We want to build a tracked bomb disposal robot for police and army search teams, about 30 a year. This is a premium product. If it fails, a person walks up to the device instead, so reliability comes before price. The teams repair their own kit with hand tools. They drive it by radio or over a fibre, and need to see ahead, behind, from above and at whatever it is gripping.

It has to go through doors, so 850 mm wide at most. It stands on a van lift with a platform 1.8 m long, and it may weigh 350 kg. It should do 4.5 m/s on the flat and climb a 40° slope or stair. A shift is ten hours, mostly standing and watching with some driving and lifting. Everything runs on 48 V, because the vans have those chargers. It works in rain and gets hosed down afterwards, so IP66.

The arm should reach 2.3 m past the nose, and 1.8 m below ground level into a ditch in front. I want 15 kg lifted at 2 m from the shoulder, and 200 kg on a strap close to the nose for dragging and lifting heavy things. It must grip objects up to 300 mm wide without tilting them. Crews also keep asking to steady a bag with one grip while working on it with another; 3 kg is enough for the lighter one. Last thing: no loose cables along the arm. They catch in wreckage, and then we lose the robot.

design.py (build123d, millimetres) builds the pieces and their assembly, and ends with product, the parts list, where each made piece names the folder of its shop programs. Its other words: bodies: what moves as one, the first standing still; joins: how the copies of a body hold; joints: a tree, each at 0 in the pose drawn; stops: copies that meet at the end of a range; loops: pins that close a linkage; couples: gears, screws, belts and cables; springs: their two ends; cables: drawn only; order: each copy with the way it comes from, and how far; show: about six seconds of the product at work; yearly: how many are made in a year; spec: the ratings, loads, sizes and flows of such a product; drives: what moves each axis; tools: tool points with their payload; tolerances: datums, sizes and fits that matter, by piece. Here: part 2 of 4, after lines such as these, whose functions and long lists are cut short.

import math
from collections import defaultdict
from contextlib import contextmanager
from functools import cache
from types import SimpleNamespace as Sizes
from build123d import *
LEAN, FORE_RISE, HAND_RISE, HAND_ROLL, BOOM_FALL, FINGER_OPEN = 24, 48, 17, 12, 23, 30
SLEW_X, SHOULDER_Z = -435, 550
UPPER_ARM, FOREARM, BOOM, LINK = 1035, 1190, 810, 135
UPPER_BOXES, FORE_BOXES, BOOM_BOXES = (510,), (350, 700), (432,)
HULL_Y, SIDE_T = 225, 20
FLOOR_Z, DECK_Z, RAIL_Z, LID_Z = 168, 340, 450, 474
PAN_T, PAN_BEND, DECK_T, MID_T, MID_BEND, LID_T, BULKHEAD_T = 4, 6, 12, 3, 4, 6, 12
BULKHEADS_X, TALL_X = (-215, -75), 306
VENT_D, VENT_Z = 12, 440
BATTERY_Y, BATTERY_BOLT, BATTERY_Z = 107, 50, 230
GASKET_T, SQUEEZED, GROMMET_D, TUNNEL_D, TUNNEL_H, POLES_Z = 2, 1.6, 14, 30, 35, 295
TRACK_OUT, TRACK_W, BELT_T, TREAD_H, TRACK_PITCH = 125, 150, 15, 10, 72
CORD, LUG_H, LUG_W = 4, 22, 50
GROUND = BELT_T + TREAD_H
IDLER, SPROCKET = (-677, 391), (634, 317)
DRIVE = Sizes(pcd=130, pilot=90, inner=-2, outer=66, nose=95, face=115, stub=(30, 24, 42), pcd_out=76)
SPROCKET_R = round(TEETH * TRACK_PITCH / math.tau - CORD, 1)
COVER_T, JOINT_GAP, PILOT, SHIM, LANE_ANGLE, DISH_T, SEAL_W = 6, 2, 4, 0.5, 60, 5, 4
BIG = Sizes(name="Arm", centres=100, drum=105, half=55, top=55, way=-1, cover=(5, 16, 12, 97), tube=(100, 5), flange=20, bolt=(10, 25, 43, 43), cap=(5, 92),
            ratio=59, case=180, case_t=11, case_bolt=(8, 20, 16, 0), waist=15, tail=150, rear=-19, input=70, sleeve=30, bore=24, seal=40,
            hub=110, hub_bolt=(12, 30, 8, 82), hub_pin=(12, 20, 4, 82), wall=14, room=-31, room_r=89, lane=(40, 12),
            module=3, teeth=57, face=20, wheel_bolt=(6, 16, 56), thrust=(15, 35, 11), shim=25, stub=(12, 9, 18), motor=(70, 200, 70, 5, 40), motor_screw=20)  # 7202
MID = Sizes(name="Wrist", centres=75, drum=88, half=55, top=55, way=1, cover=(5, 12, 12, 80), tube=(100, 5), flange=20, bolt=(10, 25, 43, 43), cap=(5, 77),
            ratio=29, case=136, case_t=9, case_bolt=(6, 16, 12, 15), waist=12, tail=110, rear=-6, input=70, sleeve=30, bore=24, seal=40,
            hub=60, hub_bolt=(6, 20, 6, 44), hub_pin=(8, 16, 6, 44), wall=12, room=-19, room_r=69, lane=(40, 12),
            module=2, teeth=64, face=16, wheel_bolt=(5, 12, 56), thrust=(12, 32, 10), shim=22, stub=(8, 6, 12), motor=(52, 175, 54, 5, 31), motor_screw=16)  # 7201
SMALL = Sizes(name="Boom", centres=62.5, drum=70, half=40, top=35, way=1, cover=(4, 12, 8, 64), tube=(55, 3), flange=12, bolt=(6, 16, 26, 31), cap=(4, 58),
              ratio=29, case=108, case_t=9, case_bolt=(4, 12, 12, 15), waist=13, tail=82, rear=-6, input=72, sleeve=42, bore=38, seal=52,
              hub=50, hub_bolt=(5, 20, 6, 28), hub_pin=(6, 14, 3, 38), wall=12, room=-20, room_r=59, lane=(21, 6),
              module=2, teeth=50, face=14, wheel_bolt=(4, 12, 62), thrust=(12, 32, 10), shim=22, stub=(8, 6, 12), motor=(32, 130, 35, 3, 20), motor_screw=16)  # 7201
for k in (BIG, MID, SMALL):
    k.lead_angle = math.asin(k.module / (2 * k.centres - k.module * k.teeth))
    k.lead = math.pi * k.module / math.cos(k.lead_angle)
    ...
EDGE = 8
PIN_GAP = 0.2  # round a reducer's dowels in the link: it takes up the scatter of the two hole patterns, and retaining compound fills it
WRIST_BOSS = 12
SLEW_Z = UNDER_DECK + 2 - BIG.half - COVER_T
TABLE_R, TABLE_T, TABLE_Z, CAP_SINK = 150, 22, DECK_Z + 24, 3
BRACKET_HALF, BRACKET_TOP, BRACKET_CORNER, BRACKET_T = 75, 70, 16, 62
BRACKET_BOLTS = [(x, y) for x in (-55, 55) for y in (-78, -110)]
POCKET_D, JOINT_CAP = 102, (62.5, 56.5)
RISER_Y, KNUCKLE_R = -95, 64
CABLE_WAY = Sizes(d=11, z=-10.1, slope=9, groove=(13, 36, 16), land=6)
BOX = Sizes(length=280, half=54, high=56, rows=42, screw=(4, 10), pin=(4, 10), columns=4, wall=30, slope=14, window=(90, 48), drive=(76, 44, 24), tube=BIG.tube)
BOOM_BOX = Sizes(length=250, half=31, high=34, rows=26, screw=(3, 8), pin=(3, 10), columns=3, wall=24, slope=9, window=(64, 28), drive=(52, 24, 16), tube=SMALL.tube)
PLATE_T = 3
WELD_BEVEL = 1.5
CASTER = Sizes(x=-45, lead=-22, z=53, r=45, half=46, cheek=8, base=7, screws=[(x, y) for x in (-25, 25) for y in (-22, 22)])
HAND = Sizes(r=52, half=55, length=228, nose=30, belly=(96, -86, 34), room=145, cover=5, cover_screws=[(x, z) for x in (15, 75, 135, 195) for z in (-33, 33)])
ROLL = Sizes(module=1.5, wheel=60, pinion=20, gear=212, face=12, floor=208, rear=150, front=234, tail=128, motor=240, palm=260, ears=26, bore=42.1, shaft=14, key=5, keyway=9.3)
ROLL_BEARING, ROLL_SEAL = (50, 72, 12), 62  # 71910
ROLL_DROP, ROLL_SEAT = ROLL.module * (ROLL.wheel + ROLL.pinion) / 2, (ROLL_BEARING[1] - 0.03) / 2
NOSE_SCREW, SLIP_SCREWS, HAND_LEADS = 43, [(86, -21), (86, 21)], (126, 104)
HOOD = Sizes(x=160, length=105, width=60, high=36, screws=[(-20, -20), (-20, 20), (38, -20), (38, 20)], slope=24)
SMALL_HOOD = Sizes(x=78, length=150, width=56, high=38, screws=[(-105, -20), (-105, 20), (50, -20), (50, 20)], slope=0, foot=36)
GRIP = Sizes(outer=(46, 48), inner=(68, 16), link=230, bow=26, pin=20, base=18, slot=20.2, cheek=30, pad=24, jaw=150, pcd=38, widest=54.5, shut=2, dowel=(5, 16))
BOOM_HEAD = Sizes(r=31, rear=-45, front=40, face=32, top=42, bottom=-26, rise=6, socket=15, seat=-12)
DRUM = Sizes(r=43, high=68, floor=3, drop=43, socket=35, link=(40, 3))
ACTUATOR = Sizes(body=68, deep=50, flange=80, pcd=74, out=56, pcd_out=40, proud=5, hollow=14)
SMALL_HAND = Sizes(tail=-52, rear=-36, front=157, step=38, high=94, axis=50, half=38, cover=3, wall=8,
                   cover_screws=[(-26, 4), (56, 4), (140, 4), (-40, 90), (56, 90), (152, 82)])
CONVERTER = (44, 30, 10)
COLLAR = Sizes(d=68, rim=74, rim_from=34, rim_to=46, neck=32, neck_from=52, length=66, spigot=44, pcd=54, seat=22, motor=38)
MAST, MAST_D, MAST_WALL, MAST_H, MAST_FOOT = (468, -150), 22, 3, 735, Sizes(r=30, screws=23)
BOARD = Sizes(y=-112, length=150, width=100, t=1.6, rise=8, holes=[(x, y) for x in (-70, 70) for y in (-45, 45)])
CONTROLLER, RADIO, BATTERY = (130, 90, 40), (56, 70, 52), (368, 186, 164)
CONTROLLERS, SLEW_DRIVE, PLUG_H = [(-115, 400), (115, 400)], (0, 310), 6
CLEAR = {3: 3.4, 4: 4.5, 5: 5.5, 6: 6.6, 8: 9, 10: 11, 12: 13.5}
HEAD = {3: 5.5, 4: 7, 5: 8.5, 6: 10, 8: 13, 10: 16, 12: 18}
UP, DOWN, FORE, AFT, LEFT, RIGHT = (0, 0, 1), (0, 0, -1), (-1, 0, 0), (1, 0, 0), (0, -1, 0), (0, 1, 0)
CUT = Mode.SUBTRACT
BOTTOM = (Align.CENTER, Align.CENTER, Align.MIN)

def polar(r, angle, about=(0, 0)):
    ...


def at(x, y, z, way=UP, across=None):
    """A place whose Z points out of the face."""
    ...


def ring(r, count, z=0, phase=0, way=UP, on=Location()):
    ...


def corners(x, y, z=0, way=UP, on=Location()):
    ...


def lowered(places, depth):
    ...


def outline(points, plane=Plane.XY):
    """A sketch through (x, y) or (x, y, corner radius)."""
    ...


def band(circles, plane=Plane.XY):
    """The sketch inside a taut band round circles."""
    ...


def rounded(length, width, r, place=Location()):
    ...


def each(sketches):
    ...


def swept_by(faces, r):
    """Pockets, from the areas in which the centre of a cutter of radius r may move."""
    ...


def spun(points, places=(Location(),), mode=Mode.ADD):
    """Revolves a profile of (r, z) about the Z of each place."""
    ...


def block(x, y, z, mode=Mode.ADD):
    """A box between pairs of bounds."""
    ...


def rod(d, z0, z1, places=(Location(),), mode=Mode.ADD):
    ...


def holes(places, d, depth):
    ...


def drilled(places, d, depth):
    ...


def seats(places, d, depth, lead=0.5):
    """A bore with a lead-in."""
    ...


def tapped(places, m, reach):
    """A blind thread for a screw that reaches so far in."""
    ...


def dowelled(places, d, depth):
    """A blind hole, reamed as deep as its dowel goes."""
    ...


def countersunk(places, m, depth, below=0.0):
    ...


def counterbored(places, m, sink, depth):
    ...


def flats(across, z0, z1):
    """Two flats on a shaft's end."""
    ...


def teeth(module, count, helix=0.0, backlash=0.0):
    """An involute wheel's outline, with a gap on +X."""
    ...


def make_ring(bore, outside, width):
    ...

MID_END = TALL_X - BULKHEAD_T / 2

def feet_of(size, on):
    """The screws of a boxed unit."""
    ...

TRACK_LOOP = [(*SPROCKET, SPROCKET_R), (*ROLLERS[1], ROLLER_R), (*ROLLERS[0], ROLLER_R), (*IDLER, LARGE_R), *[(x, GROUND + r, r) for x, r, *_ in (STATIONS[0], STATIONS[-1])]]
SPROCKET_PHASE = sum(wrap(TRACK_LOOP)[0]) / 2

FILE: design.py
def make_track():
    """X as on the robot, Y up. Chevron tread outside, a row of drive lugs inside."""
    grown = lambda by: band([(x, y, r + by) for x, y, r in TRACK_LOOP])
    cords = grown(CORD).faces()[0].outer_wire()
    count, first = round(cords.length / TRACK_PITCH), cords.param_at_point((*polar(SPROCKET_R + CORD, SPROCKET_PHASE, SPROCKET), 0))

    def place(i):
        u = (first + i / count) % 1
        point, along = cords.position_at(u), cords.tangent_at(u)
        out = Vector(along.Y, -along.X)
        out *= math.copysign(1, out.dot(point - Vector(0, 300)))
        return Plane(point, x_dir=(out.Y, -out.X, 0), z_dir=UP).location

    lug = extrude(outline([(-13, 0), (-7, -LUG_H - CORD), (7, -LUG_H - CORD), (13, 0)]), amount=LUG_W / 2, both=True)
    bars = [extrude(outline([(-22, -4 * s), (-6, -4 * s), (20, s * TRACK_W / 2), (4, s * TRACK_W / 2)], Plane.XZ.offset(CORD - GROUND)), amount=TREAD_H + 7, dir=LEFT) for s in (-1, 1)]
    with BuildPart() as p:
        extrude(grown(BELT_T), amount=TRACK_W / 2, both=True)
        add([place(i + j / 2) * bar for i in range(count) for j, bar in enumerate(bars)])
        extrude(grown(GROUND), amount=TRACK_W, both=True, mode=Mode.INTERSECT)
        extrude(grown(0), amount=TRACK_W, both=True, mode=CUT)
        add([place(i) * lug for i in range(count)])
    return p.part


def make_track_motor():
    """Planetary gear, motor, brake and encoder; from its face, the shaft's way is +Z."""
    with BuildPart() as p:
        spun([(22, 6), (DRIVE.pilot / 2 - 0.03, 6), (DRIVE.pilot / 2 - 0.03, 0), (75, 0), (75, -72), (85, -74), (85, -165), (62, -168), (62, -190), (30, -190), (30, -200), (0, -200), (0, -38.05), (22, -38.05)])
        block((-100, -80), (-22, 22), (-150, -100))
        holes(ring(DRIVE.pcd / 2, 8, 0, 22.5), 8, 18)
    return p.part


def make_coupling(d, across, deep, outside):
    """A gearhead's hollow output, for a shaft with two flats."""
    with BuildPart() as p:
        rod(d + 0.04, -deep, 0)
        flats(across + 0.04, -deep, 0)
        hollow = p.part
    with BuildPart() as p:
        rod(outside - 0.1, -deep - 4, 0)
        add(hollow, mode=CUT)
    return p.part


def make_unit(length, width, high):
    """A boxed electrical unit on a base flange, with cooling ribs and a strip of keyed plugs."""
    with BuildPart() as p:
        extrude(rounded(length + 24, width, 3), amount=3)
        extrude(rounded(length, width, 3), amount=high)
        for i in range(-2, 3):
            block((i * length / 7 - 1.5, i * length / 7 + 1.5), (-width / 2, width / 2), (high - 3, high), CUT)
        block((-0.45 * length, 0.45 * length), (-7, 7), (high - 3, high + PLUG_H))
        holes(lowered(feet_of((length, width), Location()), -3), CLEAR[4], 3)
    return p.part


BATTERY_THREADS = [at(0, s * BATTERY_BOLT, BATTERY_Z - FLOOR_Z, AFT) for s in (-1, 1)]


def make_battery():
    """From the foot of its rear face; the lug lies on a bulkhead."""
    length, width, high = BATTERY
    with BuildPart() as p:
        extrude(rounded(length, width, 10, Pos(-length / 2, 0)), amount=high)
        block((-length - 13, 10 - length), (-75, 75), (high - 4, high))
        holes([at(BULKHEADS_X[1] - MID_END, s * BATTERY_BOLT, high) for s in (-1, 1)], CLEAR[6], 4)
        holes(BATTERY_THREADS, 6, 12)
    return p.part


def make_rubber_mount():
    with BuildPart() as p:
        spun([(0, -PAN_T), (2, -PAN_T), (2, 0), (7.5, 0), (7.5, 20), (2, 20), (2, 12), (0, 12)])
    return p.part


def make_standoff():
    with BuildPart() as p:
        extrude(outline([polar(3.2, 60 * i) for i in range(6)]), amount=BOARD.rise)
        rod(3, -5, 0)
        holes([at(0, 0, BOARD.rise)], 3, 6)
    return p.part


def make_camera():
    """A bullet camera with its ring of lamps."""
    with BuildPart() as p:
        spun([(0, -28), (8, -28), (8, 0), (11, 0), (11, 4), (10, 5), (6, 5), (5, 3.5), (0, 3.5)])
    return p.part


def make_head_lamp():
    with BuildPart() as p:
        spun([(0, -28), (8, -28), (8, 0), (14, 0), (14, 6), (12, 6), (7, 9), (0, 10)])
    return p.part


def make_panel_unit(head):
    """M22 x 1.5, with a nut behind the panel; head is its profile in front, seal included."""
    with BuildPart() as p:
        spun([(0, -36), (10, -36), (10, -12), (11, -12), (11, 0), *head])
    return p.part


def make_gland():
    with BuildPart() as p:
        spun([(3, -8), (6, -8), (6, 0), (8.4, 0), (8.4, 17), (6, 22), (3, 22)])
    return p.part


def make_vent():
    """Its membrane lets hull and arm breathe, and keeps water out."""
    with BuildPart() as p:
        extrude(outline([polar(16 / math.sqrt(3), 60 * i) for i in range(6)]), amount=6)
        rod(VENT_D, -10, 0)
    return p.part


def make_antenna(high):
    with BuildPart() as p:
        spun([(0, -12), (6, -12), (6, 0), (11, 0), (11, 30), (9, 34), (9, 170), (7.5, 175), (7.5, 370), (9, 372), (9, 410), (6.5, 415), (6.5, 465), (2.5, 475), (2, high - 12), (4, high - 10), (4, high), (0, high)])
    return p.part


def make_grommet(hole, length):
    r = hole / 2
    with BuildPart() as p:
        spun([(r - 2, -1.5), (r + 2, -1.5), (r + 2, 0), (r + 0.2, 0), (r + 0.2, length - 3), (r - 0.3, length - 2), (r - 0.3, length), (r - 2, length)])
    return p.part


def make_mast_gasket():
    with BuildPart() as p:
        add(make_ring(GROMMET_D, 2 * MAST_FOOT.r, GASKET_T))
        holes(ring(MAST_FOOT.screws, 4, GASKET_T, 45), CLEAR[4], GASKET_T)
    return p.part


def make_mast_foot():
    with BuildPart() as p:
        spun([(7, 0), (MAST_FOOT.r, 0), (MAST_FOOT.r, 5), (17, 5), (17, 23), (16, 24), (MAST_D / 2 + 0.6, 24), (MAST_D / 2 + 0.1, 23.5), (MAST_D / 2 + 0.1, 3), (7, 3)])
        holes(ring(MAST_FOOT.screws, 4, 5, 45), CLEAR[4], 5)
        holes([at(17, 0, 15, AFT)], 5, 7)
    return p.part


def make_mast_sleeve():
    return make_ring(MAST_D + 0.2, 30, 64)


def make_mast_collar():
    with BuildPart() as p:
        spun([(MAST_D / 2 + 0.1, 0), (15, 0), (19, 6), (19, 26), (14, 36), (MAST_D / 2 + 0.1, 36)])
        holes([at(19, 0, 16, AFT)], 5, 9)
    return p.part


def make_mast():
    return make_ring(MAST_D - 2 * MAST_WALL, MAST_D, MAST_H)


def make_mast_head():
    """From the mast's top: a camera looks each way."""
    with BuildPart() as p:
        extrude(rounded(78, 56, 8), amount=38)
        extrude(rounded(90, 62, 8, Pos(0, 0, 38)), amount=4)
        spun([(0, -22), (14, -22), (14, -8), (22, 0), (0, 0)])
        holes([at(0, 0, -22, DOWN)], MAST_D + 0.3, 22)
        holes([at(0, 0, 0, DOWN)], 14, 20)
        holes([at(39, 0, 20, AFT)], 16.3, 78)
    return p.part


# ---------------------------------------------------------------- joint gears

def cover_screws(k, z, way=UP):
    _, _, count, r = k.cover
    return ring(r, count, z, 180 / count, way)


def hub_screws(k, z=0, way=UP, on=Location()):
    _, _, count, pcd = k.hub_bolt
    return ring(pcd / 2, count, z, 180 / count, way, on)


def hub_pins(k, z=0, on=Location()):
    _, _, count, pcd = k.hub_pin
    return ring(pcd / 2, count, z, on=on)


def case_screws(k, z, on=Location()):
    _, _, count, phase = k.case_bolt
    return ring(k.cover[3], count, z, phase, on=on)


def wheel_screws(k, z, on=Location()):
    return ring(k.wheel_bolt[2] / 2, 6, z, way=DOWN, on=on)


def end_of(k, way):
    """The housing's face on the worm's axis: way 1 for the tube, -1 for the cap. Its X points to the wheel."""
    return at(way * k.way * k.drum, k.centres, 0, (way * k.way, 0, 0), LEFT)


def motor_seat(k):
    """Turned so that a flat of the motor's flange leaves the cable's lane free."""
    y, z = k.lane_at
    return at(k.way * (k.drum - PILOT), k.centres, 0, (k.way, 0, 0), (0, y - k.centres, z))


def cap_screws(k, on):
    return ring(k.cap[1] / 2 - 7, 6, on=on)


def encoder_place(k):
    return at(0, -k.code_ring / 2 - 11, k.room, DOWN)


def tube_socket(k, face):
    """The pilot and the four threads for a tube's flange."""
    m, length, a, b = k.bolt
    seats([face], k.tube[0] + 0.4, PILOT)
    tapped(corners(a, b, on=face), m, length - k.flange + m + 0.5)


@cache
def make_gear_housing(name):
    k = {s.name: s for s in (BIG, MID, SMALL)}[name]
    (lane_y, lane_z), lane, (m, length, _, _) = k.lane_at, k.lane[1], k.cover
    top, r, edge = k.centres + k.top, k.case / 2, EDGE * k.top / BIG.top // 1
    with BuildPart() as p:
        extrude(band([(0, 0, k.drum), (k.drum, top, 0), (-k.drum, top, 0)]), amount=k.half, both=True)
        chamfer(p.edges().filter_by(Axis.X).group_by(Axis.Y)[-1], edge)
        if k is BIG:  # this corner swings over the turntable
            extrude(outline([(k.drum, top), (k.drum, top - edge), (k.drum - 1.5 * edge, top)]), amount=k.half, both=True, mode=CUT)
        rod(2 * k.drum + 0.4, k.seat, k.half, mode=CUT)
        block((-k.drum, k.drum), (-k.drum, k.drum / 4), (k.seat, k.half), CUT)
        spun([(0, k.seat), (r + 1, k.seat), (r, k.seat - 1), (r, k.floor), (k.sleeve / 2 + 1, k.floor), (k.sleeve / 2 + 1, k.room),
              (k.room_r, k.room), (k.room_r, 1 - k.half), (k.room_r + 1, -k.half), (0, -k.half)], mode=CUT)
        seats([at(0, 0, k.floor)], k.seal, SEAL_W)
        holes([end_of(k, 1)], k.worm_seat, 2 * k.drum)
        tube_socket(k, end_of(k, 1))
        tapped(ring(k.motor[4], 4, phase=45, on=motor_seat(k)), k.motor[3], k.motor_screw - 8)
        holes([end_of(k, -1)], k.cap[1] + 0.4, 7)
        seats(lowered([end_of(k, -1)], 7) + [motor_seat(k)], k.worm_seat, 1)
        tapped(lowered(cap_screws(k, end_of(k, -1)), 7), k.cap[0], 9)
        tapped(case_screws(k, k.seat), k.case_bolt[0], k.case_bolt[1] - 4)
        tapped(cover_screws(k, -k.half, DOWN), m, length - COVER_T)
        # The cable's lane, from the tube to the room under the blind cover
        holes([at(k.way * k.drum, lane_y, lane_z, (k.way, 0, 0))], lane, k.drum)
        extrude(rounded(3.4 * lane, lane + 0.6, lane / 2 + 0.2, Pos(0, lane_y, lane_z + 1)), amount=k.half, dir=DOWN, mode=CUT)
        holes([encoder_place(k) * Pos(x, 0) for x in (-9, 9)], 3, k.floor - k.room)
        if k is MID:
            tapped([at(CASTER.x + x, k.centres + k.top, z, RIGHT) for x, z in CASTER.screws], 6, 9)
    return p.part


def o_ring_land(r):
    """A pilot of radius r, from z = 0 down to -6, with its O-ring's groove."""
    return [(r - 0.7, -6), (r - 0.03, -5.3), (r - 0.03, -4.2), (r - 1.6, -4.2), (r - 1.6, -1.4), (r - 0.03, -1.4), (r - 0.03, 0)]


def make_reducer_case(k):
    """Its flange closes the housing; discs, pins and main bearings stay undrawn."""
    face, r, hub, shaft = k.half + COVER_T, k.case / 2, k.hub / 2 + 0.05, k.input / 2 + 0.05
    with BuildPart() as p:
        spun([(shaft, k.rear), (k.tail / 2, k.rear), (k.tail / 2, k.waist), (r - 0.7, k.waist), *[(a, k.seat + z) for a, z in o_ring_land(r)], (k.drum, k.seat), (k.drum, face - 0.5), (k.drum - 0.5, face),
              (hub, face), (hub, face - 8), (r - 10, face - 8), (r - 10, k.waist + 8), (shaft + 2, k.waist + 8), (shaft + 2, k.rear + 6), (shaft, k.rear + 6)])
        counterbored(case_screws(k, face), k.case_bolt[0], k.case_t - 4, k.case_t)
    return p.part


def make_reducer_output(k):
    """With the sleeve that takes the cables through the input; the second arm's is screwed on from inside."""
    face, end, r, hub = k.half + COVER_T, k.mate + PILOT, k.case / 2 - 10.05, k.hub / 2
    with BuildPart() as p:
        spun([(k.bore / 2, k.room - 1), (k.sleeve / 2 - 0.5, k.room - 1), (k.sleeve / 2, k.room - 0.5), (k.sleeve / 2, k.waist + 8.05), (r, k.waist + 8.05), (r, face - 8.05), (hub, face - 8.05),
              (hub, end - 1), (hub - 1, end), (k.bore / 2, end)])
        if k is SMALL:
            add(Pos(0, 0, end - k.wall) * make_ring(GROMMET_D, k.bore, k.wall))
            holes(hub_screws(k, end), CLEAR[k.hub_bolt[0]], k.wall)
        else:
            holes(hub_screws(k, end), k.hub_bolt[0], k.hub_bolt[1] - 6)
        holes(hub_pins(k, end), k.hub_pin[0], k.hub_pin[1] / 2)
    return p.part


def make_reducer_input(k):
    r, bore, spigot = k.input / 2, k.sleeve / 2 + 0.5, k.spigot / 2 - 0.02
    with BuildPart() as p:
        spun([(bore, k.dish - 4), (spigot - 0.5, k.dish - 4), (spigot, k.dish - 3.5), (spigot, k.dish), (r, k.dish), (r, k.rear + 6.05), (r + 2, k.rear + 6.05), (r + 2, k.waist + 7.95), (bore, k.waist + 7.95)])
        holes(wheel_screws(k, k.dish), k.wheel_bolt[0], k.wheel_bolt[1] - 2)
    return p.part


def make_blind_cover(k):
    """The wrist's carries the second arm's reducer on a boss; the others are slightly crowned."""
    rim = k.cover[3] - 7
    if k is MID:
        inside, outside = [(GROMMET_D / 2, 0), (k.room_r - 4, 0)], [(36, COVER_T), (36, WRIST_BOSS), (25.5, WRIST_BOSS), (25, WRIST_BOSS - 0.5), (25, WRIST_BOSS - PILOT), (GROMMET_D / 2, WRIST_BOSS - PILOT)]
    else:
        inside, outside = [(0, 3), (k.room_r - 4, 3)], [(rim, COVER_T), (rim - 25, COVER_T + 2), (0, COVER_T + 2)]
    with BuildPart() as p:
        spun([*inside, (k.room_r - 4, -6), *o_ring_land(k.room_r), (k.drum, 0), (k.drum, COVER_T - 0.5), (k.drum - 0.5, COVER_T), *outside])
        countersunk(cover_screws(k, COVER_T), k.cover[0], COVER_T)
        if k is MID:
            holes(hub_screws(SMALL, WRIST_BOSS - PILOT), SMALL.hub_bolt[0], WRIST_BOSS)
            holes(hub_pins(SMALL, WRIST_BOSS - PILOT), SMALL.hub_pin[0] + PIN_GAP, WRIST_BOSS)
    return p.part


def wheel_dish(k):
    """The dish and its skirt, which carry the rim round the reducer's tail."""
    bore, inside, skirt, foot = k.spigot / 2, k.tail / 2 + 2, round(k.wheel_r - 1.25 * k.module - 0.7), k.dish - DISH_T
    spun([(bore, foot), (skirt, foot), (skirt, k.face / 2), (inside, k.face / 2), (inside, k.dish), (bore + 0.5, k.dish), (bore, k.dish - 0.5)])
    countersunk(wheel_screws(k, foot), k.wheel_bolt[0], DISH_T)


def wheel_blank(k):
    with BuildPart() as p:
        rod(2 * (k.wheel_r + k.module), -k.face / 2, k.face / 2)
        holes([at(0, 0, k.face / 2)], k.tail + 4, k.face)
        wheel_dish(k)
    return p.part


def make_worm_wheel(k):
    """Right-hand teeth, with a gap on +X at mid-height."""
    twist = math.degrees(k.face * math.tan(k.lead_angle) / k.wheel_r)
    section = Pos(0, 0, -k.face / 2) * Rot(0, 0, -twist / 2) * teeth(k.module, k.teeth, k.lead_angle, k.backlash).faces()[0]
    with BuildPart() as p:
        add(Solid.extrude_linear_with_rotation(section, (0, 0, 0), (0, 0, k.face), twist))
        holes([at(0, 0, k.face / 2)], k.tail + 4, k.face)
        wheel_dish(k)
    return p.part


def worm_blank(k):
    """Z toward the motor."""
    r, shoulder, (stub, across, long) = k.journal / 2, k.span - k.thrust[2], k.stub
    tip, neck, half = round(k.worm_r + k.module, 1), round(k.worm_r - 1.25 * k.module - 0.3, 1), 8 * k.module
    half_profile = [(r, k.span - 1), (r, shoulder), (neck, shoulder), (neck, half + tip - neck), (tip, half)]
    with BuildPart() as p:
        spun([(0, k.span + long), (stub / 2 - 0.5, k.span + long), (stub / 2, k.span + long - 0.5), (stub / 2, k.span), (r - 1, k.span), *half_profile,
              *[(a, -z) for a, z in reversed(half_profile)], (r - 1, -k.span), (0, -k.span)])
        flats(across, k.span + 2, k.span + long)
    return p.part


def make_worm(k):
    """One right-hand start; its groove passes +X at z = 0."""
    width = lambda r: k.lead / 4 + (r - k.worm_r) * math.tan(math.radians(20))
    root, out = k.worm_r - 1.25 * k.module, k.worm_r + 1.2 * k.module
    section = Face(Wire.make_polygon([(root, 0, -width(root)), (out, 0, -width(out)), (out, 0, width(out)), (root, 0, width(root))]))
    turn = Solid.sweep(section, Wire([Edge.make_helix(k.lead, k.lead, k.worm_r)]), is_frenet=True)
    with BuildPart() as p:
        add(worm_blank(k))
        for i in range(-4, 4):
            add(Pos(0, 0, i * k.lead) * turn, mode=CUT, clean=False)
    return p.part


def make_worm_cap(k):
    """From its outer face; its spigot carries an O-ring, and bears through a shim on the worm bearing's outer ring."""
    r, spigot, groove, end = k.cap[1] / 2, k.worm_seat / 2 - 0.04, k.thrust[1] / 2 - 1.6, SHIM - 13
    with BuildPart() as p:
        spun([(0, 0), (r - 0.5, 0), (r, -0.5), (r, -7), (spigot, -7), (spigot, -8.2), (groove, -8.2), (groove, -11), (spigot, -11),
              (spigot, end + 0.5), (spigot - 0.5, end), (spigot - 4, end), (spigot - 4, -9), (0, -9)])
        countersunk(cap_screws(k, Location()), k.cap[0], 7)
    return p.part


def make_motor(k):
    """Brushless motor, spring brake and encoder, along +Z from the flange's face."""
    (d, length, square, m, bolt_r), pilot = k.motor, k.worm_seat / 2 - 0.04
    r = d / 2
    with BuildPart() as p:
        Box(square, square, 8, align=BOTTOM)
        rod(2 * bolt_r + HEAD[m] + 0.5, 0, 8, mode=Mode.INTERSECT)
        spun([(pilot - 4, -9), (pilot - 0.5, -9), (pilot, -8.5), (pilot, 4), (r, 4), (r, 0.7 * length),
              (r - 4, 0.7 * length), (r - 4, 0.92 * length), (0.6 * r, 0.92 * length), (0.6 * r, length), (0, length), (0, -7), (pilot - 4, -7)])
        rod(k.stub[0] + 8, -9, k.stub[2] - 4.95, mode=CUT)
        holes(ring(bolt_r, 4, 8, 45), CLEAR[m], 8)
    return p.part


def make_encoder_ring(k):
    return make_ring(k.bore, k.code_ring, 2)


def make_encoder_head():
    with BuildPart() as p:
        extrude(rounded(26, 13.5, 2, Pos(0, -3.25)), amount=3)
        holes([at(x, 0, 3) for x in (-9, 9)], CLEAR[3], 3)
    return p.part


# ---------------------------------------------------------------- turret and links

def hub_mount(face, depth):
    """Where a big reducer is bolted on: its pilot below face's Z, and the capped pocket for the screws from the other side."""
    back = face * at(0, 0, -depth, DOWN)
    seats([face], BIG.hub + 0.05, PILOT)
    seats([back], POCKET_D, depth - BIG.wall)
    holes([face], 2 * BIG.bore, depth)
    holes(hub_screws(BIG, on=face), CLEAR[BIG.hub_bolt[0]], BIG.wall)
    holes(hub_pins(BIG, on=face), BIG.hub_pin[0] + PIN_GAP, BIG.wall)
    tapped(ring(JOINT_CAP[1], 6, on=back), 4, 6)


TABLE_FOOT = SLEW_Z + BIG.mate - TABLE_Z


def make_turntable():
    """Top at z = 0."""
    way, (wide, long, deep) = CABLE_WAY, CABLE_WAY.groove
    with BuildPart() as p:
        spun([(0, 0), (TABLE_R - 4, 0), (TABLE_R, -4), (TABLE_R, -TABLE_T), (65, -TABLE_T), (65, TABLE_FOOT), (0, TABLE_FOOT)])
        holes([at(0, 0, 0)], 2 * JOINT_CAP[0] + 0.4, CAP_SINK)
        hub_mount(at(0, 0, TABLE_FOOT, DOWN), -TABLE_FOOT - CAP_SINK)
        # The cable's way passes under the sealed seats of cap and bracket, into a groove that the bracket covers
        extrude(rounded(wide, long, 6.4, Pos(0, -BIG.mate - way.land - long / 2)), amount=deep, dir=DOWN, mode=CUT)
        mouth = at(0, -POCKET_D / 2, way.z, (0, *polar(1, way.slope))) * Pos(0, 0, 2)
        end = POCKET_D / 2 - 2 - BIG.mate - way.land - wide / 2
        spun([(0, 0), (way.d / 2, 0), (way.d / 2, end), (0, end - 0.3 * way.d)], [mouth], CUT)
        with BuildSketch(Plane.XY.offset(-TABLE_T)):
            with PolarLocations(106, 6, -10, 240):
                Circle(30)
        extrude(amount=TABLE_T - 7, mode=CUT)
        counterbored([at(x, y, -TABLE_T, DOWN) for x, y in BRACKET_BOLTS], 12, 13, TABLE_T)
    return p.part


def make_shoulder_bracket():
    """Y up, Z outward from the hub's face."""
    foot, x, top, c = TABLE_Z - SHOULDER_Z, BRACKET_HALF, BRACKET_TOP, BRACKET_CORNER
    with BuildPart() as p:
        extrude(outline([(-x, foot), (x, foot), (x, top - c), (x - c, top), (c - x, top), (-x, top - c)]), amount=BRACKET_T, dir=UP)
        chamfer([e for e in p.edges().group_by(Axis.Z)[-1] if e.center().Y > foot + 1], 6)
        hub_mount(at(0, 0, 0, DOWN), BRACKET_T)
        extrude(each(rounded(20, 84, 6.5, Pos(x, foot + 76, BRACKET_T)) for x in (-45, -15, 15, 45)), amount=14, dir=DOWN, mode=CUT)
        holes([at(0, foot, -RISER_Y - BIG.mate, LEFT)], 24, -foot - 30)
        tapped([at(x, foot, -y - BIG.mate, LEFT) for x, y in BRACKET_BOLTS], 12, 21)
    return p.part


def make_joint_cap():
    r, pilot = JOINT_CAP[0], POCKET_D / 2 - 0.1
    with BuildPart() as p:
        spun([(0, 0), (pilot - 4, 0), (pilot - 4, -2.5), (pilot, -2.5), (pilot, 0), (r, 0), (r, 5), (r - 1, 6), (39, 6), (36, 3), (0, 3)])
        countersunk(ring(JOINT_CAP[1], 6, 6), 4, 6)
    return p.part


KNUCKLE_FACE = at(BIG.drum, 0, MID.half, AFT)


def make_knuckle():
    """The forearm's root: X toward its tube, Z away from the elbow's hub."""
    with BuildPart() as p:
        extrude(band([(0, 0, KNUCKLE_R), (BIG.drum, -BIG.top, 0), (BIG.drum, BIG.top, 0)]), amount=2 * MID.half, dir=UP)
        hub_mount(at(0, 0, 0, DOWN), 2 * MID.half)
        tube_socket(BIG, KNUCKLE_FACE)
        holes([KNUCKLE_FACE], 70, BIG.drum - 30)
    return p.part


def make_tube_flange(k):
    m, _, a, b = k.bolt
    with BuildPart() as p:
        Box(2 * k.top, 2 * k.half, k.flange, align=BOTTOM)
        chamfer(p.edges().filter_by(Axis.Z), EDGE * k.top / BIG.top // 1)
        seats([at(0, 0, k.flange)], k.tube[0] + 0.2, k.flange, WELD_BEVEL if k is BIG else 0.5)
        counterbored(corners(a, b, k.flange), m, m + 0.5, k.flange)
    return p.part


def box_pins(b):
    return [s * (b.length / 2 - b.wall + 8) for s in (-1, 1)]


# box size, where the tube starts and ends along its link, and its boxes
TUBES = {"Upper": (BOX, BIG.drum - 3, UPPER_ARM - BIG.drum + 3, UPPER_BOXES), "Fore": (BOX, BIG.drum - 3, FOREARM - MID.drum + 3, FORE_BOXES),
         "Boom": (BOOM_BOX, SMALL.drum - 3, BOOM + BOOM_HEAD.rear + BOOM_HEAD.socket, BOOM_BOXES)}


def make_tube(name):
    """Along X from its joint's axis, with a window each side under every box."""
    b, start, end, boxes = TUBES[name]
    d, wall = b.tube
    with BuildPart() as p:
        spun([(d / 2 - wall, start), (d / 2, start), (d / 2, end), (d / 2 - wall, end)], [at(0, 0, 0, AFT)])
        extrude(each(rounded(*b.window, 6.5, at(x, 0, 0, LEFT)) for x in boxes), amount=d, both=True, mode=CUT)
        holes([at(x + dx, 0, d / 2) for x in boxes for dx in box_pins(b)], b.pin[0], d)
    return p.part


def box_screws(b):
    span = b.length - 2 * b.slope - 16
    return [(span * (i / (b.columns - 1) - 0.5), s * b.rows) for i in range(b.columns) for s in (-1, 1)]


def make_saddle(b):
    """Half of a box on a tube; hollow between its end walls."""
    r, inside = b.tube[0] / 2, b.length - 2 * b.wall
    with BuildPart() as p:
        block((-b.length / 2, b.length / 2), (-b.half, b.half), (0.05, b.high))
        chamfer(p.edges().group_by(Axis.Z)[-1].filter_by(Axis.Y), b.slope)
        extrude(each(outline([(s * (b.half + 1), b.high - 5), (s * (b.half + 1), b.high + 1), (s * (b.half - 5), b.high + 1)], Plane.YZ) for s in (-1, 1)), amount=b.length, both=True, mode=CUT)
        extrude(rounded(inside, 2 * b.half - 5, 6.5), amount=b.rows - 6, mode=CUT)
        extrude(rounded(inside, 2 * b.half - 2 * b.screw[1] - 2, 6.5), amount=b.high - 3, mode=CUT)
        for s in (-1, 1):
            rod(2 * r + 0.2, inside / 2 - 7, b.length, [at(0, 0, 0, (s, 0, 0))], CUT)
        block((-b.window[0] / 2, b.window[0] / 2), (-b.half, b.half), (0, b.window[1] / 2), CUT)
        tapped([at(x, s * b.half, z, (0, s, 0)) for x, z in box_screws(b) if z > 0 for s in (-1, 1)], b.screw[0], b.screw[1] - PLATE_T)
        countersunk([at(x, 0, b.high) for x in box_pins(b)], b.pin[0], b.high - r + 1)
    return p.part


def make_box_plate(b):
    x, y, c = b.length / 2, b.high - 4, b.slope - 4
    with BuildPart() as p:
        extrude(outline([(x, c - y), (x, y - c), (x - c, y), (c - x, y), (-x, y - c), (-x, c - y), (c - x, -y), (x - c, -y)]), amount=PLATE_T)
        holes([at(*c, PLATE_T) for c in box_screws(b)], CLEAR[b.screw[0]], PLATE_T)
    return p.part


def make_servo_drive(b):
    """Its base is bonded to the box's plate, which cools it; a keyed plug at each end."""
    length, width, high = b.drive
    with BuildPart() as p:
        extrude(rounded(length, width, 3), amount=high - 6, dir=DOWN)
        for s in (-1, 1):
            block(sorted((s * length / 5, s * (length / 2 - 2))), (-width / 3, width / 3), (-high, 0))
    return p.part


def make_caster_fork():
    """On top of the wrist, for the rollers that the arm leans on."""
    c = CASTER
    with BuildPart() as p:
        extrude(band([(-40, 0, 0), (48, 0, 0), (48, c.base, 0), (c.lead, c.z, 14), (-40, c.base, 0)], Plane.XZ), amount=c.half, both=True)
        block((-50, 50), (c.cheek - c.half, c.half - c.cheek), (c.base, 80), CUT)
        countersunk([at(x, y, c.base) for x, y in c.screws], 6, c.base)
        holes([at(c.lead, c.half, c.z, RIGHT)], 12, c.cheek)
        holes([at(c.lead, -c.half, c.z, LEFT)], 10, c.cheek)
    return p.part


CASTER_W = CASTER.half - CASTER.cheek - 0.3


def make_caster():
    r = CASTER.r
    with BuildPart() as p:
        spun([(6.05, 0), (r - 8, 0), (r - 2, 3), (r, 9), (r, CASTER_W - 9), (r - 2, CASTER_W - 3), (r - 8, CASTER_W), (6.05, CASTER_W)])
    return p.part


# ---------------------------------------------------------------- hands

def along(x, way=1, z=0):
    """A place on the hand's axis, facing forward or back."""
    return at(x, 0, z, (way, 0, 0))


def hand_side(plane):
    return band([(0, 0, HAND.r), (HAND.length, -HAND.r, 0), (HAND.length, HAND.r, 0)], plane)


def make_hand_body():
    h, (belly_x, belly_z, belly_y) = HAND, HAND.belly
    with BuildSketch(Plane.XZ.offset(-h.half)) as room:
        add(band([(0, 0, 33), (h.room - 11, -33, 0), (h.room - 11, 33, 0)]))
        with Locations(*h.cover_screws):
            Circle(5 + 11, mode=CUT)
    front = along(h.length)
    with BuildPart() as p:
        extrude(hand_side(Plane.XZ), amount=h.half, both=True)
        extrude(outline([(belly_x - 40, 1 - h.r), (belly_x - 40, -h.r), (belly_x - 20, -h.r, 11), (belly_x, belly_z), (h.length, belly_z), (h.length, 1 - h.r)], Plane.XZ), amount=belly_y, both=True)
        extrude(swept_by(room.sketch.faces(), 11), amount=2 * h.half - 12, dir=LEFT, mode=CUT)
        hub = at(0, -h.half, 0, LEFT)
        seats([hub], MID.hub + 0.05, PILOT)
        holes([hub], MID.bore + 2, MID.wall)
        holes(hub_screws(MID, on=hub), CLEAR[MID.hub_bolt[0]], MID.wall)
        holes(hub_pins(MID, on=hub), MID.hub_pin[0] + PIN_GAP, MID.wall)
        seats([front], 96, h.length - ROLL.floor)
        extrude(rounded(62, 50, 6.5, along(h.length, z=-ROLL_DROP + 2)), amount=h.length - ROLL.floor, dir=FORE, mode=CUT)
        spun([(0, ROLL.floor), (ROLL_SEAT + 0.5, ROLL.floor), (ROLL_SEAT + 0.5, ROLL.rear + 12.5), (ROLL_SEAT, ROLL.rear + 12), (ROLL_SEAT, ROLL.rear), (32, ROLL.rear), (32, h.room - 5), (0, h.room - 5)], [along(0)], CUT)
        holes([along(ROLL.floor, z=-ROLL_DROP)], ROLL.bore, 110)
        tapped([along(ROLL.floor, z=-ROLL_DROP) * Pos(s * ROLL.ears, 0) for s in (-1, 1)], 4, 7)
        tapped(corners(NOSE_SCREW, NOSE_SCREW, on=front), 5, 10)
        tapped([at(x, h.half, z, RIGHT) for x, z in h.cover_screws], 4, 7)
        holes([at(x, -h.half, z, LEFT) for x, z in SLIP_SCREWS], 4, 12)
        tapped([at(HOOD.x + x, y, h.r) for x, y in HOOD.screws], 3, 4)
        holes([at(HAND_LEADS[0], 0, h.r)], 11, h.r - 22)
        drilled([at(HAND_LEADS[1], h.half, -38, RIGHT)], 12, h.half + 6)
    return p.part


def diamond(x0, x1, y, half, z):
    """The raised lattice of a side cover: four shallow pockets round a diamond, and one inside it."""
    mid, long = (x0 + x1) / 2, (x1 - x0) / 2
    shapes = [[(mid - 0.9 * long, y, 2), (mid, y - 0.8 * half, 2), (mid + 0.9 * long, y, 2), (mid, y + 0.8 * half, 2)]]
    shapes += [[(mid + a * long, y + b * 0.2 * half, 2), (mid + a * long, y + b * half, 2), (mid + a * 0.1 * long, y + b * half, 2)] for a in (-1, 1) for b in (-1, 1)]
    return each(outline(s, Plane.XY.offset(z)) for s in shapes)


def make_hand_cover():
    with BuildPart() as p:
        extrude(hand_side(Plane.XY), amount=HAND.cover, dir=UP)
        extrude(diamond(5, 215, 0, 26, HAND.cover), amount=2.5, dir=DOWN, mode=CUT)
        countersunk([at(x, z, HAND.cover) for x, z in HAND.cover_screws], 4, HAND.cover)
    return p.part


def make_hand_nose():
    """X across the hand, Y up, Z forward; it closes the gear room and holds the front bearing."""
    h, seat = HAND, ROLL.front + 12 - HAND.length
    with BuildPart() as p:
        extrude(rounded(2 * h.half, 2 * h.r, 8), amount=h.nose)
        chamfer(p.edges().group_by(Axis.Z)[-1], 5)
        lip = [(h.half - 9, 1 - h.r), (h.half - 9, -h.r), (h.belly[2], -h.r, 4.5), (h.belly[2], h.belly[1])]
        extrude(outline(lip + [(-x, *rest) for x, *rest in reversed(lip)]), amount=5, dir=UP)
        spun([(0, -1.5), (47.95, -1.5), (47.95, 0), (0, 0)])
        spun([(0, -1.5), (ROLL_SEAT + 0.5, -1.5), (ROLL_SEAT, -1), (ROLL_SEAT, seat), (ROLL_SEAL / 2 + 0.5, seat), (ROLL_SEAL / 2, seat + 0.5), (ROLL_SEAL / 2, seat + 8), (26, seat + 8), (26, h.nose), (0, h.nose)], mode=CUT)
        counterbored(corners(NOSE_SCREW, NOSE_SCREW, h.nose), 5, 10, h.nose)
    return p.part

def spindle_blank():
    r, tip, end = ROLL, ROLL.module * (ROLL.wheel / 2 + 1), ROLL.palm + PILOT
    with BuildPart() as p:
        spun([(18.5, r.tail), (24, r.tail), (25, r.tail + 1), (25, r.rear + 12), (28, r.rear + 12), (28, r.gear), (tip, r.gear), (tip, r.gear + r.face), (28, r.gear + r.face), (28, r.front - SHIM),
              (25, r.front - SHIM), (25, end - 1), (24, end), (12, end), (12, r.motor), (18.5, r.motor)])
        tapped(ring(GRIP.pcd / 2, 4, end, 45), 6, 12.5)
        dowelled(ring(GRIP.pcd / 2, 2, end), GRIP.dowel[0], GRIP.dowel[1] / 2)
    return p.part


def cut_teeth(count, z0, face, phase=0):
    with BuildSketch(Plane.XY.offset(z0)) as gaps:
        Circle(ROLL.module * (count / 2 + 2))
        add(teeth(ROLL.module, count, backlash=0.1), rotation=phase, mode=CUT)
    extrude(gaps.sketch, amount=face, dir=UP, mode=CUT)


def make_spindle():
    """Z along the hand, from the wrist's axis; the jaw motor screws into it from behind."""
    with BuildPart() as p:
        add(spindle_blank())
        cut_teeth(ROLL.wheel, ROLL.gear, ROLL.face)
    return p.part


def pinion_blank(bore=ROLL.shaft):
    return make_ring(bore, ROLL.module * (ROLL.pinion + 2), ROLL.face)


def make_pinion():
    with BuildPart() as p:
        add(pinion_blank())
        cut_teeth(ROLL.pinion, 0, ROLL.face)
        block((0, ROLL.keyway), (-ROLL.key / 2, ROLL.key / 2), (0, ROLL.face), CUT)  # DIN 6885, 5 x 5
    return p.part


def make_roll_motor():
    with BuildPart() as p:
        extrude(band([(-ROLL.ears, 0, 4.5), (0, -21, 0), (ROLL.ears, 0, 4.5), (0, 21, 0)]), amount=3, dir=UP)
        spun([(0, 0), (21, 0), (21, -48), (20, -48), (20, -92), (15, -92), (15, -102), (0, -102)])
        holes([at(s * ROLL.ears, 0, 3) for s in (-1, 1)], CLEAR[4], 3)
        spun([(0, 3), (8.05, 3), (8.05, -4), (10.1, -4), (10.1, -8.95), (0, -8.95)], mode=CUT)
    return p.part


def make_roll_shaft():
    """With its key, and a groove for the circlip."""
    seat, r, half = ROLL.gear - ROLL.floor, ROLL.shaft / 2 - 0.015, ROLL.key / 2 - 0.03
    clip = seat + ROLL.face + 0.1
    with BuildPart() as p:
        spun([(0, -8.9), (10, -8.9), (10, -4.05), (8, -4.05), (8, seat), (r, seat), (r, clip), (6.7, clip), (6.7, clip + 1.1), (r, clip + 1.1), (r, clip + 2), (0, clip + 2)])
        block((0, ROLL.keyway - 0.3), (-half, half), (seat, seat + ROLL.face))
    return p.part


def make_jaw_motor(d, length, nose, screw):
    """A spindle drive: motor, planetary head and thrust bearing behind a threaded nose."""
    with BuildPart() as p:
        spun([(0, -length), (d / 2 - 2, -length), (d / 2 - 2, -0.5 * length), (d / 2, -0.5 * length), (d / 2, 0), (nose / 2, 0), (nose / 2, 12), (screw / 2 + 0.05, 12), (screw / 2 + 0.05, -4),
              (screw / 2 + 3, -4), (screw / 2 + 3, -8.1), (0, -8.1)])
    return p.part


def make_lead_screw(screw, length):
    with BuildPart() as p:
        spun([(0, -8.05), (screw / 2 + 2.9, -8.05), (screw / 2 + 2.9, -4.05), (screw / 2, -4.05), (screw / 2, length - 0.5), (screw / 2 - 0.5, length), (0, length)])
    return p.part


def make_slip_stator():
    floor = 12 - HAND.half
    with BuildPart() as p:
        spun([(0, 88), (15, 88), (15, ROLL.tail - 4), (6.05, ROLL.tail - 4), (6.05, 110), (0, 110)], [along(0)])
        block((92, 116), (floor, -10), (-8, 8))
        block((80, 116), (floor, floor + 3), (-26, 26))
        holes([at(x, floor + 3, z, RIGHT) for x, z in SLIP_SCREWS], CLEAR[4], 3)
    return p.part


def make_slip_rotor():
    with BuildPart() as p:
        spun([(0, 110.1), (6, 110.1), (6, ROLL.tail - 3.9), (20, ROLL.tail - 3.9), (20, ROLL.tail), (18.45, ROLL.tail), (18.45, ROLL.tail + 5), (0, ROLL.tail + 5)], [along(0)])
    return p.part


def make_hood(h):
    """A camera's hood: the camera looks along +X, and its lead goes down into the hand."""
    x = h.length / 2
    with BuildPart() as p:
        extrude(outline([(-x, 0), (x, 0), (x, h.high, 3), (h.slope - x, h.high, 6), *[(-x, h.high - h.slope)] * bool(h.slope)], Plane.XZ), amount=h.width / 2, both=True)
        if not h.slope:
            block((-x - h.foot, -x), (-h.width / 2, h.width / 2), (0, 8))
        holes([at(x, 0, h.high / 2, AFT)], 16.3, x + 20)
        extrude(rounded(50, 16, 6, Pos(-14, 0)), amount=h.high / 2, mode=CUT)
        counterbored([at(*c, h.high) for c in h.screws], 3, h.high - 8, h.high)
        if h.slope:
            extrude(each(rounded(52, 20, 8, at(10, s * h.width / 2, h.high / 2 + 2, (0, s, 0))) for s in (-1, 1)), amount=4, both=True, mode=CUT)
    return p.part


def make_camera_converter():
    """Gives the second hand's camera its 12 V."""
    with BuildPart() as p:
        extrude(rounded(*CONVERTER[:2], 2), amount=CONVERTER[2])
    return p.part


def output_screws(face):
    return ring(ACTUATOR.pcd_out / 2, 4, phase=45, on=face)


HEAD_FACE = at(0, BOOM_HEAD.face, BOOM_HEAD.rise, RIGHT)


def make_boom_head():
    """On the boom's centre line, from the pitch axis; the actuator's output is screwed to its flat side."""
    h, rear = BOOM_HEAD, along(BOOM_HEAD.rear, -1)
    with BuildPart() as p:
        extrude(band([(0, 0, h.r), (h.face, h.bottom, 0), (h.face, h.top, 0), (h.face / 2, h.top, 0)], Plane.YZ.offset(h.rear)), amount=h.front - h.rear, dir=AFT)
        chamfer(p.edges().group_by(Axis.X)[-1], 3)
        seats([rear], SMALL.tube[0] + 0.2, h.socket)
        drilled([along(h.rear, -1, h.rise)], 18, 9 - h.rear)
        holes([HEAD_FACE], ACTUATOR.out + 0.1, 1)
        holes([HEAD_FACE], 16, h.face)
        counterbored(output_screws(at(0, -h.r, h.rise, LEFT)), 5, h.r + h.seat, h.r + h.face)
    return p.part


LINK_SOCKET = at(DRUM.socket, 0, -DRUM.drop, AFT)


def make_drum():
    """The cup round an actuator, its mouth at z = 0; the link is welded into its side."""
    d, a, (link, wall) = DRUM, ACTUATOR, DRUM.link
    seat, bore = a.flange / 2 + 0.05, a.body / 2 + 0.5
    with BuildPart() as p:
        spun([(0, -d.high), (d.r - 2, -d.high), (d.r, 2 - d.high), (d.r, 0), (seat + 0.5, 0), (seat, -0.5), (seat, -5), (bore, -5), (bore, d.floor - d.high), (0, d.floor - d.high)])
        rod(link + 0.2, 0, d.r, [LINK_SOCKET], CUT)
        holes([LINK_SOCKET], link - 2 * wall, d.socket)
        tapped(ring(a.pcd / 2, 6, -5, 30), 3, 6)
    return p.part


def make_wrist_link():
    d, wall = DRUM.link
    return make_ring(d - 2 * wall, d, LINK - 2 * DRUM.socket)


def make_actuator_case():
    a, r = ACTUATOR, ACTUATOR.hollow / 2
    with BuildPart() as p:
        spun([(r, -a.deep), (a.body / 2, -a.deep), (a.body / 2, -5), (a.flange / 2, -5), (a.flange / 2, 0), (a.out / 2 + 0.05, 0), (a.out / 2 + 0.05, -8), (r, -8)])
        counterbored(ring(a.pcd / 2, 6, 0, 30), 3, 3, 5)
    return p.part


def make_actuator_output():
    a, r = ACTUATOR, ACTUATOR.hollow / 2
    with BuildPart() as p:
        spun([(r, -7.9), (a.out / 2, -7.9), (a.out / 2, a.proud - 0.4), (a.out / 2 - 0.4, a.proud), (r, a.proud)])
        holes(output_screws(at(0, 0, a.proud)), 5, 11)
    return p.part


def small_side(plane):
    s = SMALL_HAND
    return outline([(s.rear, 0, 3), (s.front, 0), (s.front, s.high), (s.tail, s.high, 3), (s.tail, s.step, 3), (s.rear, s.step, 8.5)], plane)


SMALL_FRONT = along(SMALL_HAND.front, z=SMALL_HAND.axis)


def make_small_body():
    """From the pan axis; open toward -Y."""
    s, foot = SMALL_HAND, at(0, 0, 0, DOWN)
    w, side = s.wall, Plane.XZ.offset(s.half)
    room = [(s.rear + w, w, 8.5), (s.front - 10, w, 8.5), (s.front - 10, s.high - w, 8.5), (s.tail + w, s.high - w, 8.5), (s.tail + w, s.step + w, 8.5), (s.rear + w, s.step + w)]
    with BuildPart() as p:
        extrude(small_side(Plane.XZ.offset(-s.half)), amount=2 * s.half - s.cover, dir=LEFT)
        extrude(outline(room, side), amount=2 * s.half - 3, dir=RIGHT, mode=CUT)
        seats([SMALL_FRONT], COLLAR.spigot + 0.05, 10)
        holes(ring(COLLAR.pcd / 2, 4, phase=45, on=SMALL_FRONT), 4, 10)
        holes([foot], ACTUATOR.out + 0.1, 1)
        holes([foot], ACTUATOR.hollow + 2, w)
        holes(output_screws(foot), CLEAR[5], w)
        extrude(rounded(100, 40, 6.5, Pos(29, 0, s.high)), amount=w, dir=DOWN, mode=CUT)  # for the driver and the camera's lead
        tapped([at(x, s.cover - s.half, z, LEFT) for x, z in s.cover_screws], 3, 5)
        holes([at(SMALL_HOOD.x + x, y, s.high) for x, y in SMALL_HOOD.screws], 3, w)
    return p.part


def make_small_cover():
    s = SMALL_HAND
    with BuildPart() as p:
        extrude(small_side(Plane.XY), amount=s.cover, dir=UP)
        extrude(diamond(-24, 144, s.axis, 24, s.cover), amount=1, dir=DOWN, mode=CUT)
        countersunk([at(x, z, s.cover) for x, z in s.cover_screws], 3, s.cover)
    return p.part


def make_small_collar():
    """Z forward from the hand's front; the jaw motor screws into its neck, and the palm seats on the neck's end."""
    c, pilot = COLLAR, 24.98 / 2
    spigot, shoulder = c.spigot / 2, c.length - PILOT / 2 - 0.4
    with BuildPart() as p:
        spun([(spigot - 3, -3), (spigot - 0.5, -3), (spigot, -2.5), (spigot, 0), (c.d / 2, 0), (c.d / 2, c.rim_from - 3), (c.rim / 2, c.rim_from), (c.rim / 2, c.rim_to - 2), (c.rim / 2 - 2, c.rim_to),
              (c.neck / 2, c.neck_from), (c.neck / 2, shoulder), (pilot, shoulder), (pilot, c.length - 0.4), (pilot - 0.4, c.length), (6, c.length), (6, c.motor), (spigot - 3, c.motor)])
        counterbored(ring(c.pcd / 2, 4, c.neck_from, 45), 4, c.neck_from - c.seat, c.neck_from)
        tapped(ring(GRIP.pcd / 4, 4, c.length, 45), 3, 6.25)
    return p.part


# ---------------------------------------------------------------- grippers; f is 1 for the main one and 0.5 for the small one

KNUCKLE = (GRIP.outer[0] - GRIP.inner[0], GRIP.outer[1] - GRIP.inner[1])
CRANK = GRIP.outer[1] - GRIP.pin
LEAD_SCREW = {1: (14, 2), 0.5: (6, 1)}


def times(f, points):
    return [tuple(f * v for v in point) for point in points]


def finger_pin(f, x, y):
    """Plain through the upper cheek, threaded in the lower."""
    return at(f * x, f * y, f * GRIP.cheek), 12 * f, int(10 * f)


def pivot_holes(f, on, outer, inner):
    top, d, m = finger_pin(f, *outer)
    holes([on * top], d, f * GRIP.cheek)
    holes([on * top * Pos(0, 0, -f * GRIP.cheek)], m, f * GRIP.cheek)
    return [on * at(f * inner[0], f * inner[1], s * f * GRIP.cheek, (0, 0, s)) for s in (-1, 1)]


def make_palm(f):
    g = GRIP
    with BuildPart() as p:
        extrude(band(times(f, [(0, -30, 0), (g.outer[0], -g.outer[1], 14), (g.inner[0], -g.inner[1], 13), (*g.inner, 13), (*g.outer, 14), (0, 30, 0)])), amount=f * g.cheek, both=True)
        block((f * g.base, 100), (-100, 100), (-f * g.slot, f * g.slot), CUT)
        seats([along(0, -1)], 50 * f + 0.03, PILOT * f)
        holes([along(f * g.base)], 17 * f, f * g.base)
        if f == 1:
            holes(ring(g.pcd / 2, 2, on=along(g.base)), g.dowel[0], g.base)
        counterbored(ring(f * g.pcd / 2, 4, phase=45, on=along(f * g.base)), int(6 * f), 6.5 * f, f * g.base)
        for turn in (0, 180):
            holes(pivot_holes(f, Rot(turn, 0, 0), g.outer, g.inner), 8 * f, f * (g.cheek - g.slot))
    return p.part


def bowed(f, width, start=0.0, end=1.0):
    """A round-ended strip along the fingers' bow."""
    arc = Edge.make_three_point_arc((0, 0), (f * GRIP.link / 2, f * GRIP.bow), (f * GRIP.link, 0))
    with BuildSketch() as s:
        SlotArc(arc.trim(start, end), f * width)
    return s.sketch


def make_finger(f):
    """From its pivot; the forked crank takes the crosshead's pin."""
    crank = Plane(Rot(0, 0, -90 - FINGER_OPEN))
    with BuildPart() as p:
        extrude(bowed(f, 26), amount=20 * f, both=True)
        extrude(band(times(f, [(0, 0, 13), (32, -10, 3), (32, 10, 3)]), crank), amount=10 * f, both=True)
        extrude(rounded(24 * f, 10 * f + 0.06, 5 * f, crank.location * Pos(f * (CRANK + 6.5), 0)), amount=20 * f, both=True, mode=CUT)
        extrude(each(bowed(f, 14, a, a + 0.16) for a in (0.15, 0.42, 0.69)), amount=20 * f, both=True, mode=CUT)
        holes([at(x, 0, 20 * f) for x in (0, f * GRIP.link)], 12 * f, 40 * f)
    return p.part


def make_link(f):
    with BuildPart() as p:
        extrude(bowed(f, 20), amount=11.6 * f, dir=UP)
        extrude(each(bowed(f, 9, a, a + 0.3) for a in (0.14, 0.56)), amount=12 * f, dir=UP, mode=CUT)
        holes([at(x, 0, 11.6 * f) for x in (0, f * GRIP.link)], 10 * f, 12 * f)
    return p.part


def make_jaw(f):
    """From the links' pin; the pad lies on its -Y face."""
    g, back = GRIP, 4 - GRIP.pad
    with BuildPart() as p:
        extrude(outline(times(f, [(-14, -14, 8), (16, back), (g.jaw, back), (g.jaw, -8), (34, -8, 14), (-12, 46, 12), (-37, 46, 12), (-37, 24, 10)])), amount=f * g.cheek, both=True)
        block((16 * f, f * g.jaw), (f * back, -8 * f), (-40 * f, 40 * f))
        block((-100, -6 * f), (-100, 100), (-f * g.slot, f * g.slot), CUT)
        extrude(each(rounded(18 * f, 54 * f, 4.5 * f, at(f * x, 0, 0, RIGHT)) for x in (54, 80, 106, 132)), amount=30 * f, both=True, mode=CUT)
        tapped(pivot_holes(f, Location(), KNUCKLE, (0, 0)), int(8 * f), 9 * f)
    return p.part


def make_pad(f):
    with BuildPart() as p:
        extrude(rounded(130 * f, 76 * f, 4 * f), amount=4 * f)
    return p.part


def make_crosshead(f):
    with BuildPart() as p:
        extrude(rounded(24 * f, 58 * f, 6 * f), amount=20 * f, both=True)
        for s in (-1, 1):
            block((-20, 20), sorted((s * 10.5 * f, s * 40)), (-10.2 * f, 10.2 * f), CUT)
        holes([at(0, s * f * GRIP.pin, 20 * f) for s in (-1, 1)], 10 * f, 40 * f)
        holes([along(12 * f)], LEAD_SCREW[f][0], 24 * f)
    return p.part


# ---------------------------------------------------------------- where each copy stands, what it moves with, and when it goes in

PLACES, BODIES = defaultdict(list), defaultdict(list, hull=[])
JOINS, JOINTS, STOPS, LOOPS, COUPLES, SPRINGS, DRIVES, ORDER = ([] for _ in range(8))
BENCHES = [ORDER]


def point(place, x=0, y=0, z=0):
    return [round(v, 4) for v in (place * Pos(x, y, z)).position]


def heading(place, way=UP):
    return [round(v, 7) + 0 for v in (place * Pos(*way)).position - place.position]


def copy(piece, place, body):
    PLACES[piece].append(place)
    BODIES[body].append(name := f"{piece}-{len(PLACES[piece])}")
    return name


def step(names, way, travel, **how):
    BENCHES[-1].append({"put": names, **({"from": list(way), "travel": travel} if BENCHES[-1] and way else {}), **how})


def put(piece, places, body="hull", way=UP, travel=60, **how):
    """Copies that come in along their own way; gives the last one's name."""
    batches = defaultdict(list)
    for place in places if isinstance(places, list) else [places]:
        batches[tuple(heading(place, way))].append(name := copy(piece, place, body))
    for direction, names in batches.items():
        step(names, way and "path" not in how and direction, travel, **how)
    return name


def screws(places, m, length, body="hull", kind="Screw", aside=None):
    """aside: the move that brings them in line, where the line itself is closed further out."""
    how = {"path": [heading(places[0], (0, 0, length + 50)), list(aside)]} if aside else {}
    return put(f"{kind} M{m}x{length}", places, body, travel=length + 8, **how)


def pair(first, second, way, travel=60, **how):
    """The two parts of a bought unit, each (piece, place, body)."""
    names = [copy(*first), copy(*second)]
    step(names, way, travel, **how)
    return names


def dowels(places, d, length, seat, body):
    """m6 in H7, and set in seat with retaining compound."""
    for place in places:
        JOINS.append([put(f"Dowel {d}x{length}", place, body, travel=length + 5), seat, "glue"])


def bedded(name, *seats_):
    """A screwed seam, bedded in sealant: it keeps water out, carries nothing and is cut to open"""
    JOINS.extend([name, seat, "glue"] for seat in seats_)


def bearing(kind, place, shaft, housing, way=UP, travel=60):
    """shaft and housing: (copy, body); the copy may be None where the ring is only shut in."""
    # Hubs, axles and shafts are ground to k6, and drawn at their nominal size
    rings = pair((f"Bearing {kind} inner", place, shaft[1]), (f"Bearing {kind} outer", place, housing[1]), heading(place, way), travel)
    JOINS.extend([ring_, seat, "press"] for ring_, (seat, _) in zip(rings, (shaft, housing)) if seat)
    return rings


@contextmanager
def bench(name, way, travel):
    """What is built aside and then goes in as one."""
    BENCHES.append([])
    yield
    steps = BENCHES.pop()
    BENCHES[-1].append({"group": name, "steps": steps})
    step([f"@{name}"], way, travel)


def hinge(name, on, moves, place, span=None, way=UP, **more):
    JOINTS.append({"name": name, "type": "hinge", "on": on, "moves": moves, "at": point(place), "axis": heading(place, way), **({"range": span} if span else {}), **more})


def slide(name, on, moves, place, span):
    JOINTS.append({"name": name, "type": "slide", "on": on, "moves": moves, "at": point(place), "axis": heading(place, AFT), "range": span})


def drive(joint, by, rated, peak, speed, brake=True):
    DRIVES.append({"joint": joint, "by": by, "rated": rated, "peak": peak, "speed": speed, "brake": brake})


def flank(side, x, z, out=0.0, angle=0):
    """A place on the hull's side, Z outward."""
    across = polar(1, angle)
    return at(x, side * (HULL_Y + out), z, (0, side, 0), (across[0], 0, across[1]))


def in_track(side, x, z, angle=0):
    """A place in a track's middle plane, turned the same way on both sides."""
    return Pos(0, side * (HULL_Y + TRACK_OUT) + HULL_Y, 0) * flank(-1, x, z, 0, angle)


def blind_cover(k, shell, body):
    face = shell * at(0, 0, -k.half, DOWN)
    with bench(f"{body} {k.name.lower()} blind cover {len(PLACES[k.name + ' blind cover']) + 1}", heading(face), 30):
        cover = put(f"{k.name} blind cover", face, body)
        if k is MID:
            JOINS.append([put("Grommet", face, body, DOWN, 15), cover, "press"])
        put(f"{k.name} blind O-ring", face * Pos(0, 0, -2.8), body, DOWN, 12)
    screws(cover_screws_on(k, face), *k.cover[:2], body, "Sunk screw")


def cover_screws_on(k, face):
    return [face * h for h in cover_screws(k, COVER_T)]


def joint_gear(joint, k, shell, hub, shell_body, hub_body, hub_moves, axis, span, rating, screwed=True):
    """One joint: the housing stands at shell, and the reducer's output, turned about the same axis, at hub."""
    n, wheel_body, worm_body, thrust = k.name, f"{joint} wheel", f"{joint} worm", {15: "7202", 12: "7201"}[k.thrust[0]]
    housing = put(f"{n} gear housing", shell, shell_body)
    JOINS.append([put(f"Lip seal {k.sleeve}x{k.seal}", shell * Pos(0, 0, k.floor - SEAL_W), shell_body, travel=100), housing, "press"])
    meshing = shell * Rot(0, 0, 90)
    with bench(f"{joint} reducer", heading(shell), 100):
        _, output, shaft = unit = [copy(f"{n} reducer", shell, shell_body), copy(f"{n} reducer output", hub, hub_body), copy(f"{n} reducer input", meshing, wheel_body)]
        step(unit, None, 0)
        dowels(hub_pins(k, k.mate + PILOT - k.hub_pin[1] / 2, hub), *k.hub_pin[:2], output, hub_body)
        put(f"{n} output O-ring", shell * Pos(0, 0, k.seat - 2.8), shell_body, DOWN, 90)
        wheel = put(f"{n} worm wheel", meshing, wheel_body, DOWN, 50)
        screws(wheel_screws(k, k.dish - DISH_T, meshing), *k.wheel_bolt[:2], wheel_body, "Sunk screw")
    if screwed:
        screws(case_screws(k, k.seat + 4, shell), *k.case_bolt[:2], shell_body)
    line = shell * at(0, k.centres, 0, (k.way, 0, 0), LEFT)
    turned = line * Rot(0, 0, 180)
    worm = put(f"{n} worm", turned, worm_body, DOWN, 2 * k.drum + 30, lead=k.lead, at=point(line))
    for end in (line * Pos(0, 0, k.span - k.thrust[2]), line * at(0, 0, k.thrust[2] - k.span, DOWN)):
        bearing(thrust, end, (worm, worm_body), (housing, shell_body))
    put(f"Shim {k.shim}x{k.thrust[1]}", shell * end_of(k, -1) * Pos(0, 0, -13), shell_body, travel=25)
    with bench(f"{joint} worm cap", heading(shell * end_of(k, -1)), 25):
        put(f"{n} worm cap", shell * end_of(k, -1), shell_body)
        put(f"{n} cap O-ring", shell * end_of(k, -1) * Pos(0, 0, -9.6), shell_body, DOWN, 10)
    screws(cap_screws(k, shell * end_of(k, -1)), k.cap[0], 16, shell_body, "Sunk screw")
    motor = pair((f"{n} motor", shell * motor_seat(k), shell_body), (f"{n} motor shaft", turned * at(0, 0, k.span + 2, DOWN), worm_body), heading(line), 40)
    screws(ring(k.motor[4], 4, 8, 45, on=shell * motor_seat(k)), k.motor[3], k.motor_screw, shell_body)
    JOINS.append([put(f"{n} encoder ring", hub * at(0, 0, k.room - 1, DOWN), hub_body, travel=50), output, "glue"])
    head = shell * encoder_place(k)
    put("Encoder head", head, shell_body, travel=50)
    screws([head * Pos(x, 0, 3) for x in (-9, 9)], 3, 8, shell_body)
    parent, child = (shell_body, hub_body) if hub_moves else (hub_body, shell_body)
    sense = round(Vector(heading(shell)).dot(Vector(axis))) * (1 if hub_moves else -1)
    hinge(joint, parent, child, at(*point(shell, z=k.half), axis), span)
    hinge(wheel_body, shell_body, wheel_body, shell)
    hinge(worm_body, shell_body, worm_body, line)
    COUPLES.append({"follows": wheel_body, "drive": joint, "ratio": -sense * k.ratio, "between": [shaft, output], "unit": True})
    COUPLES.append({"follows": worm_body, "drive": wheel_body, "ratio": k.way * k.teeth, "between": [worm, wheel]})
    drive(joint, motor, *rating)


def boxed(piece, size, place):
    name = put(piece, place, travel=size[2] + 10)
    screws(lowered(feet_of(size, place), -3), 4, 8)
    return name


def panel_unit(piece, place, t):
    put(piece, place, travel=50)
    put("Panel nut", place * at(0, 0, -t, DOWN), travel=34)


# ---- hull, with the slew gear under its front deck
SLEW = Pos(SLEW_X, 0, SLEW_Z) * Rot(0, 0, 180)
# 1.6 N m x 57 x 0.62 x 59 x 0.85 at 4500 rpm is 2800 N m, and the reducer bears 2900 at that speed; the drive's 50 A give 2.5 times as much, the reducer's momentary rating
ARM_RATING = (2800, 7000, 8)
SLEW_RATING = (2800, 2800, 8)  # its drive is set to 20 A at most, which spares the upper tube's windows in sideways bending
put("Front deck", Pos(SLEW_X, 0, DECK_Z))
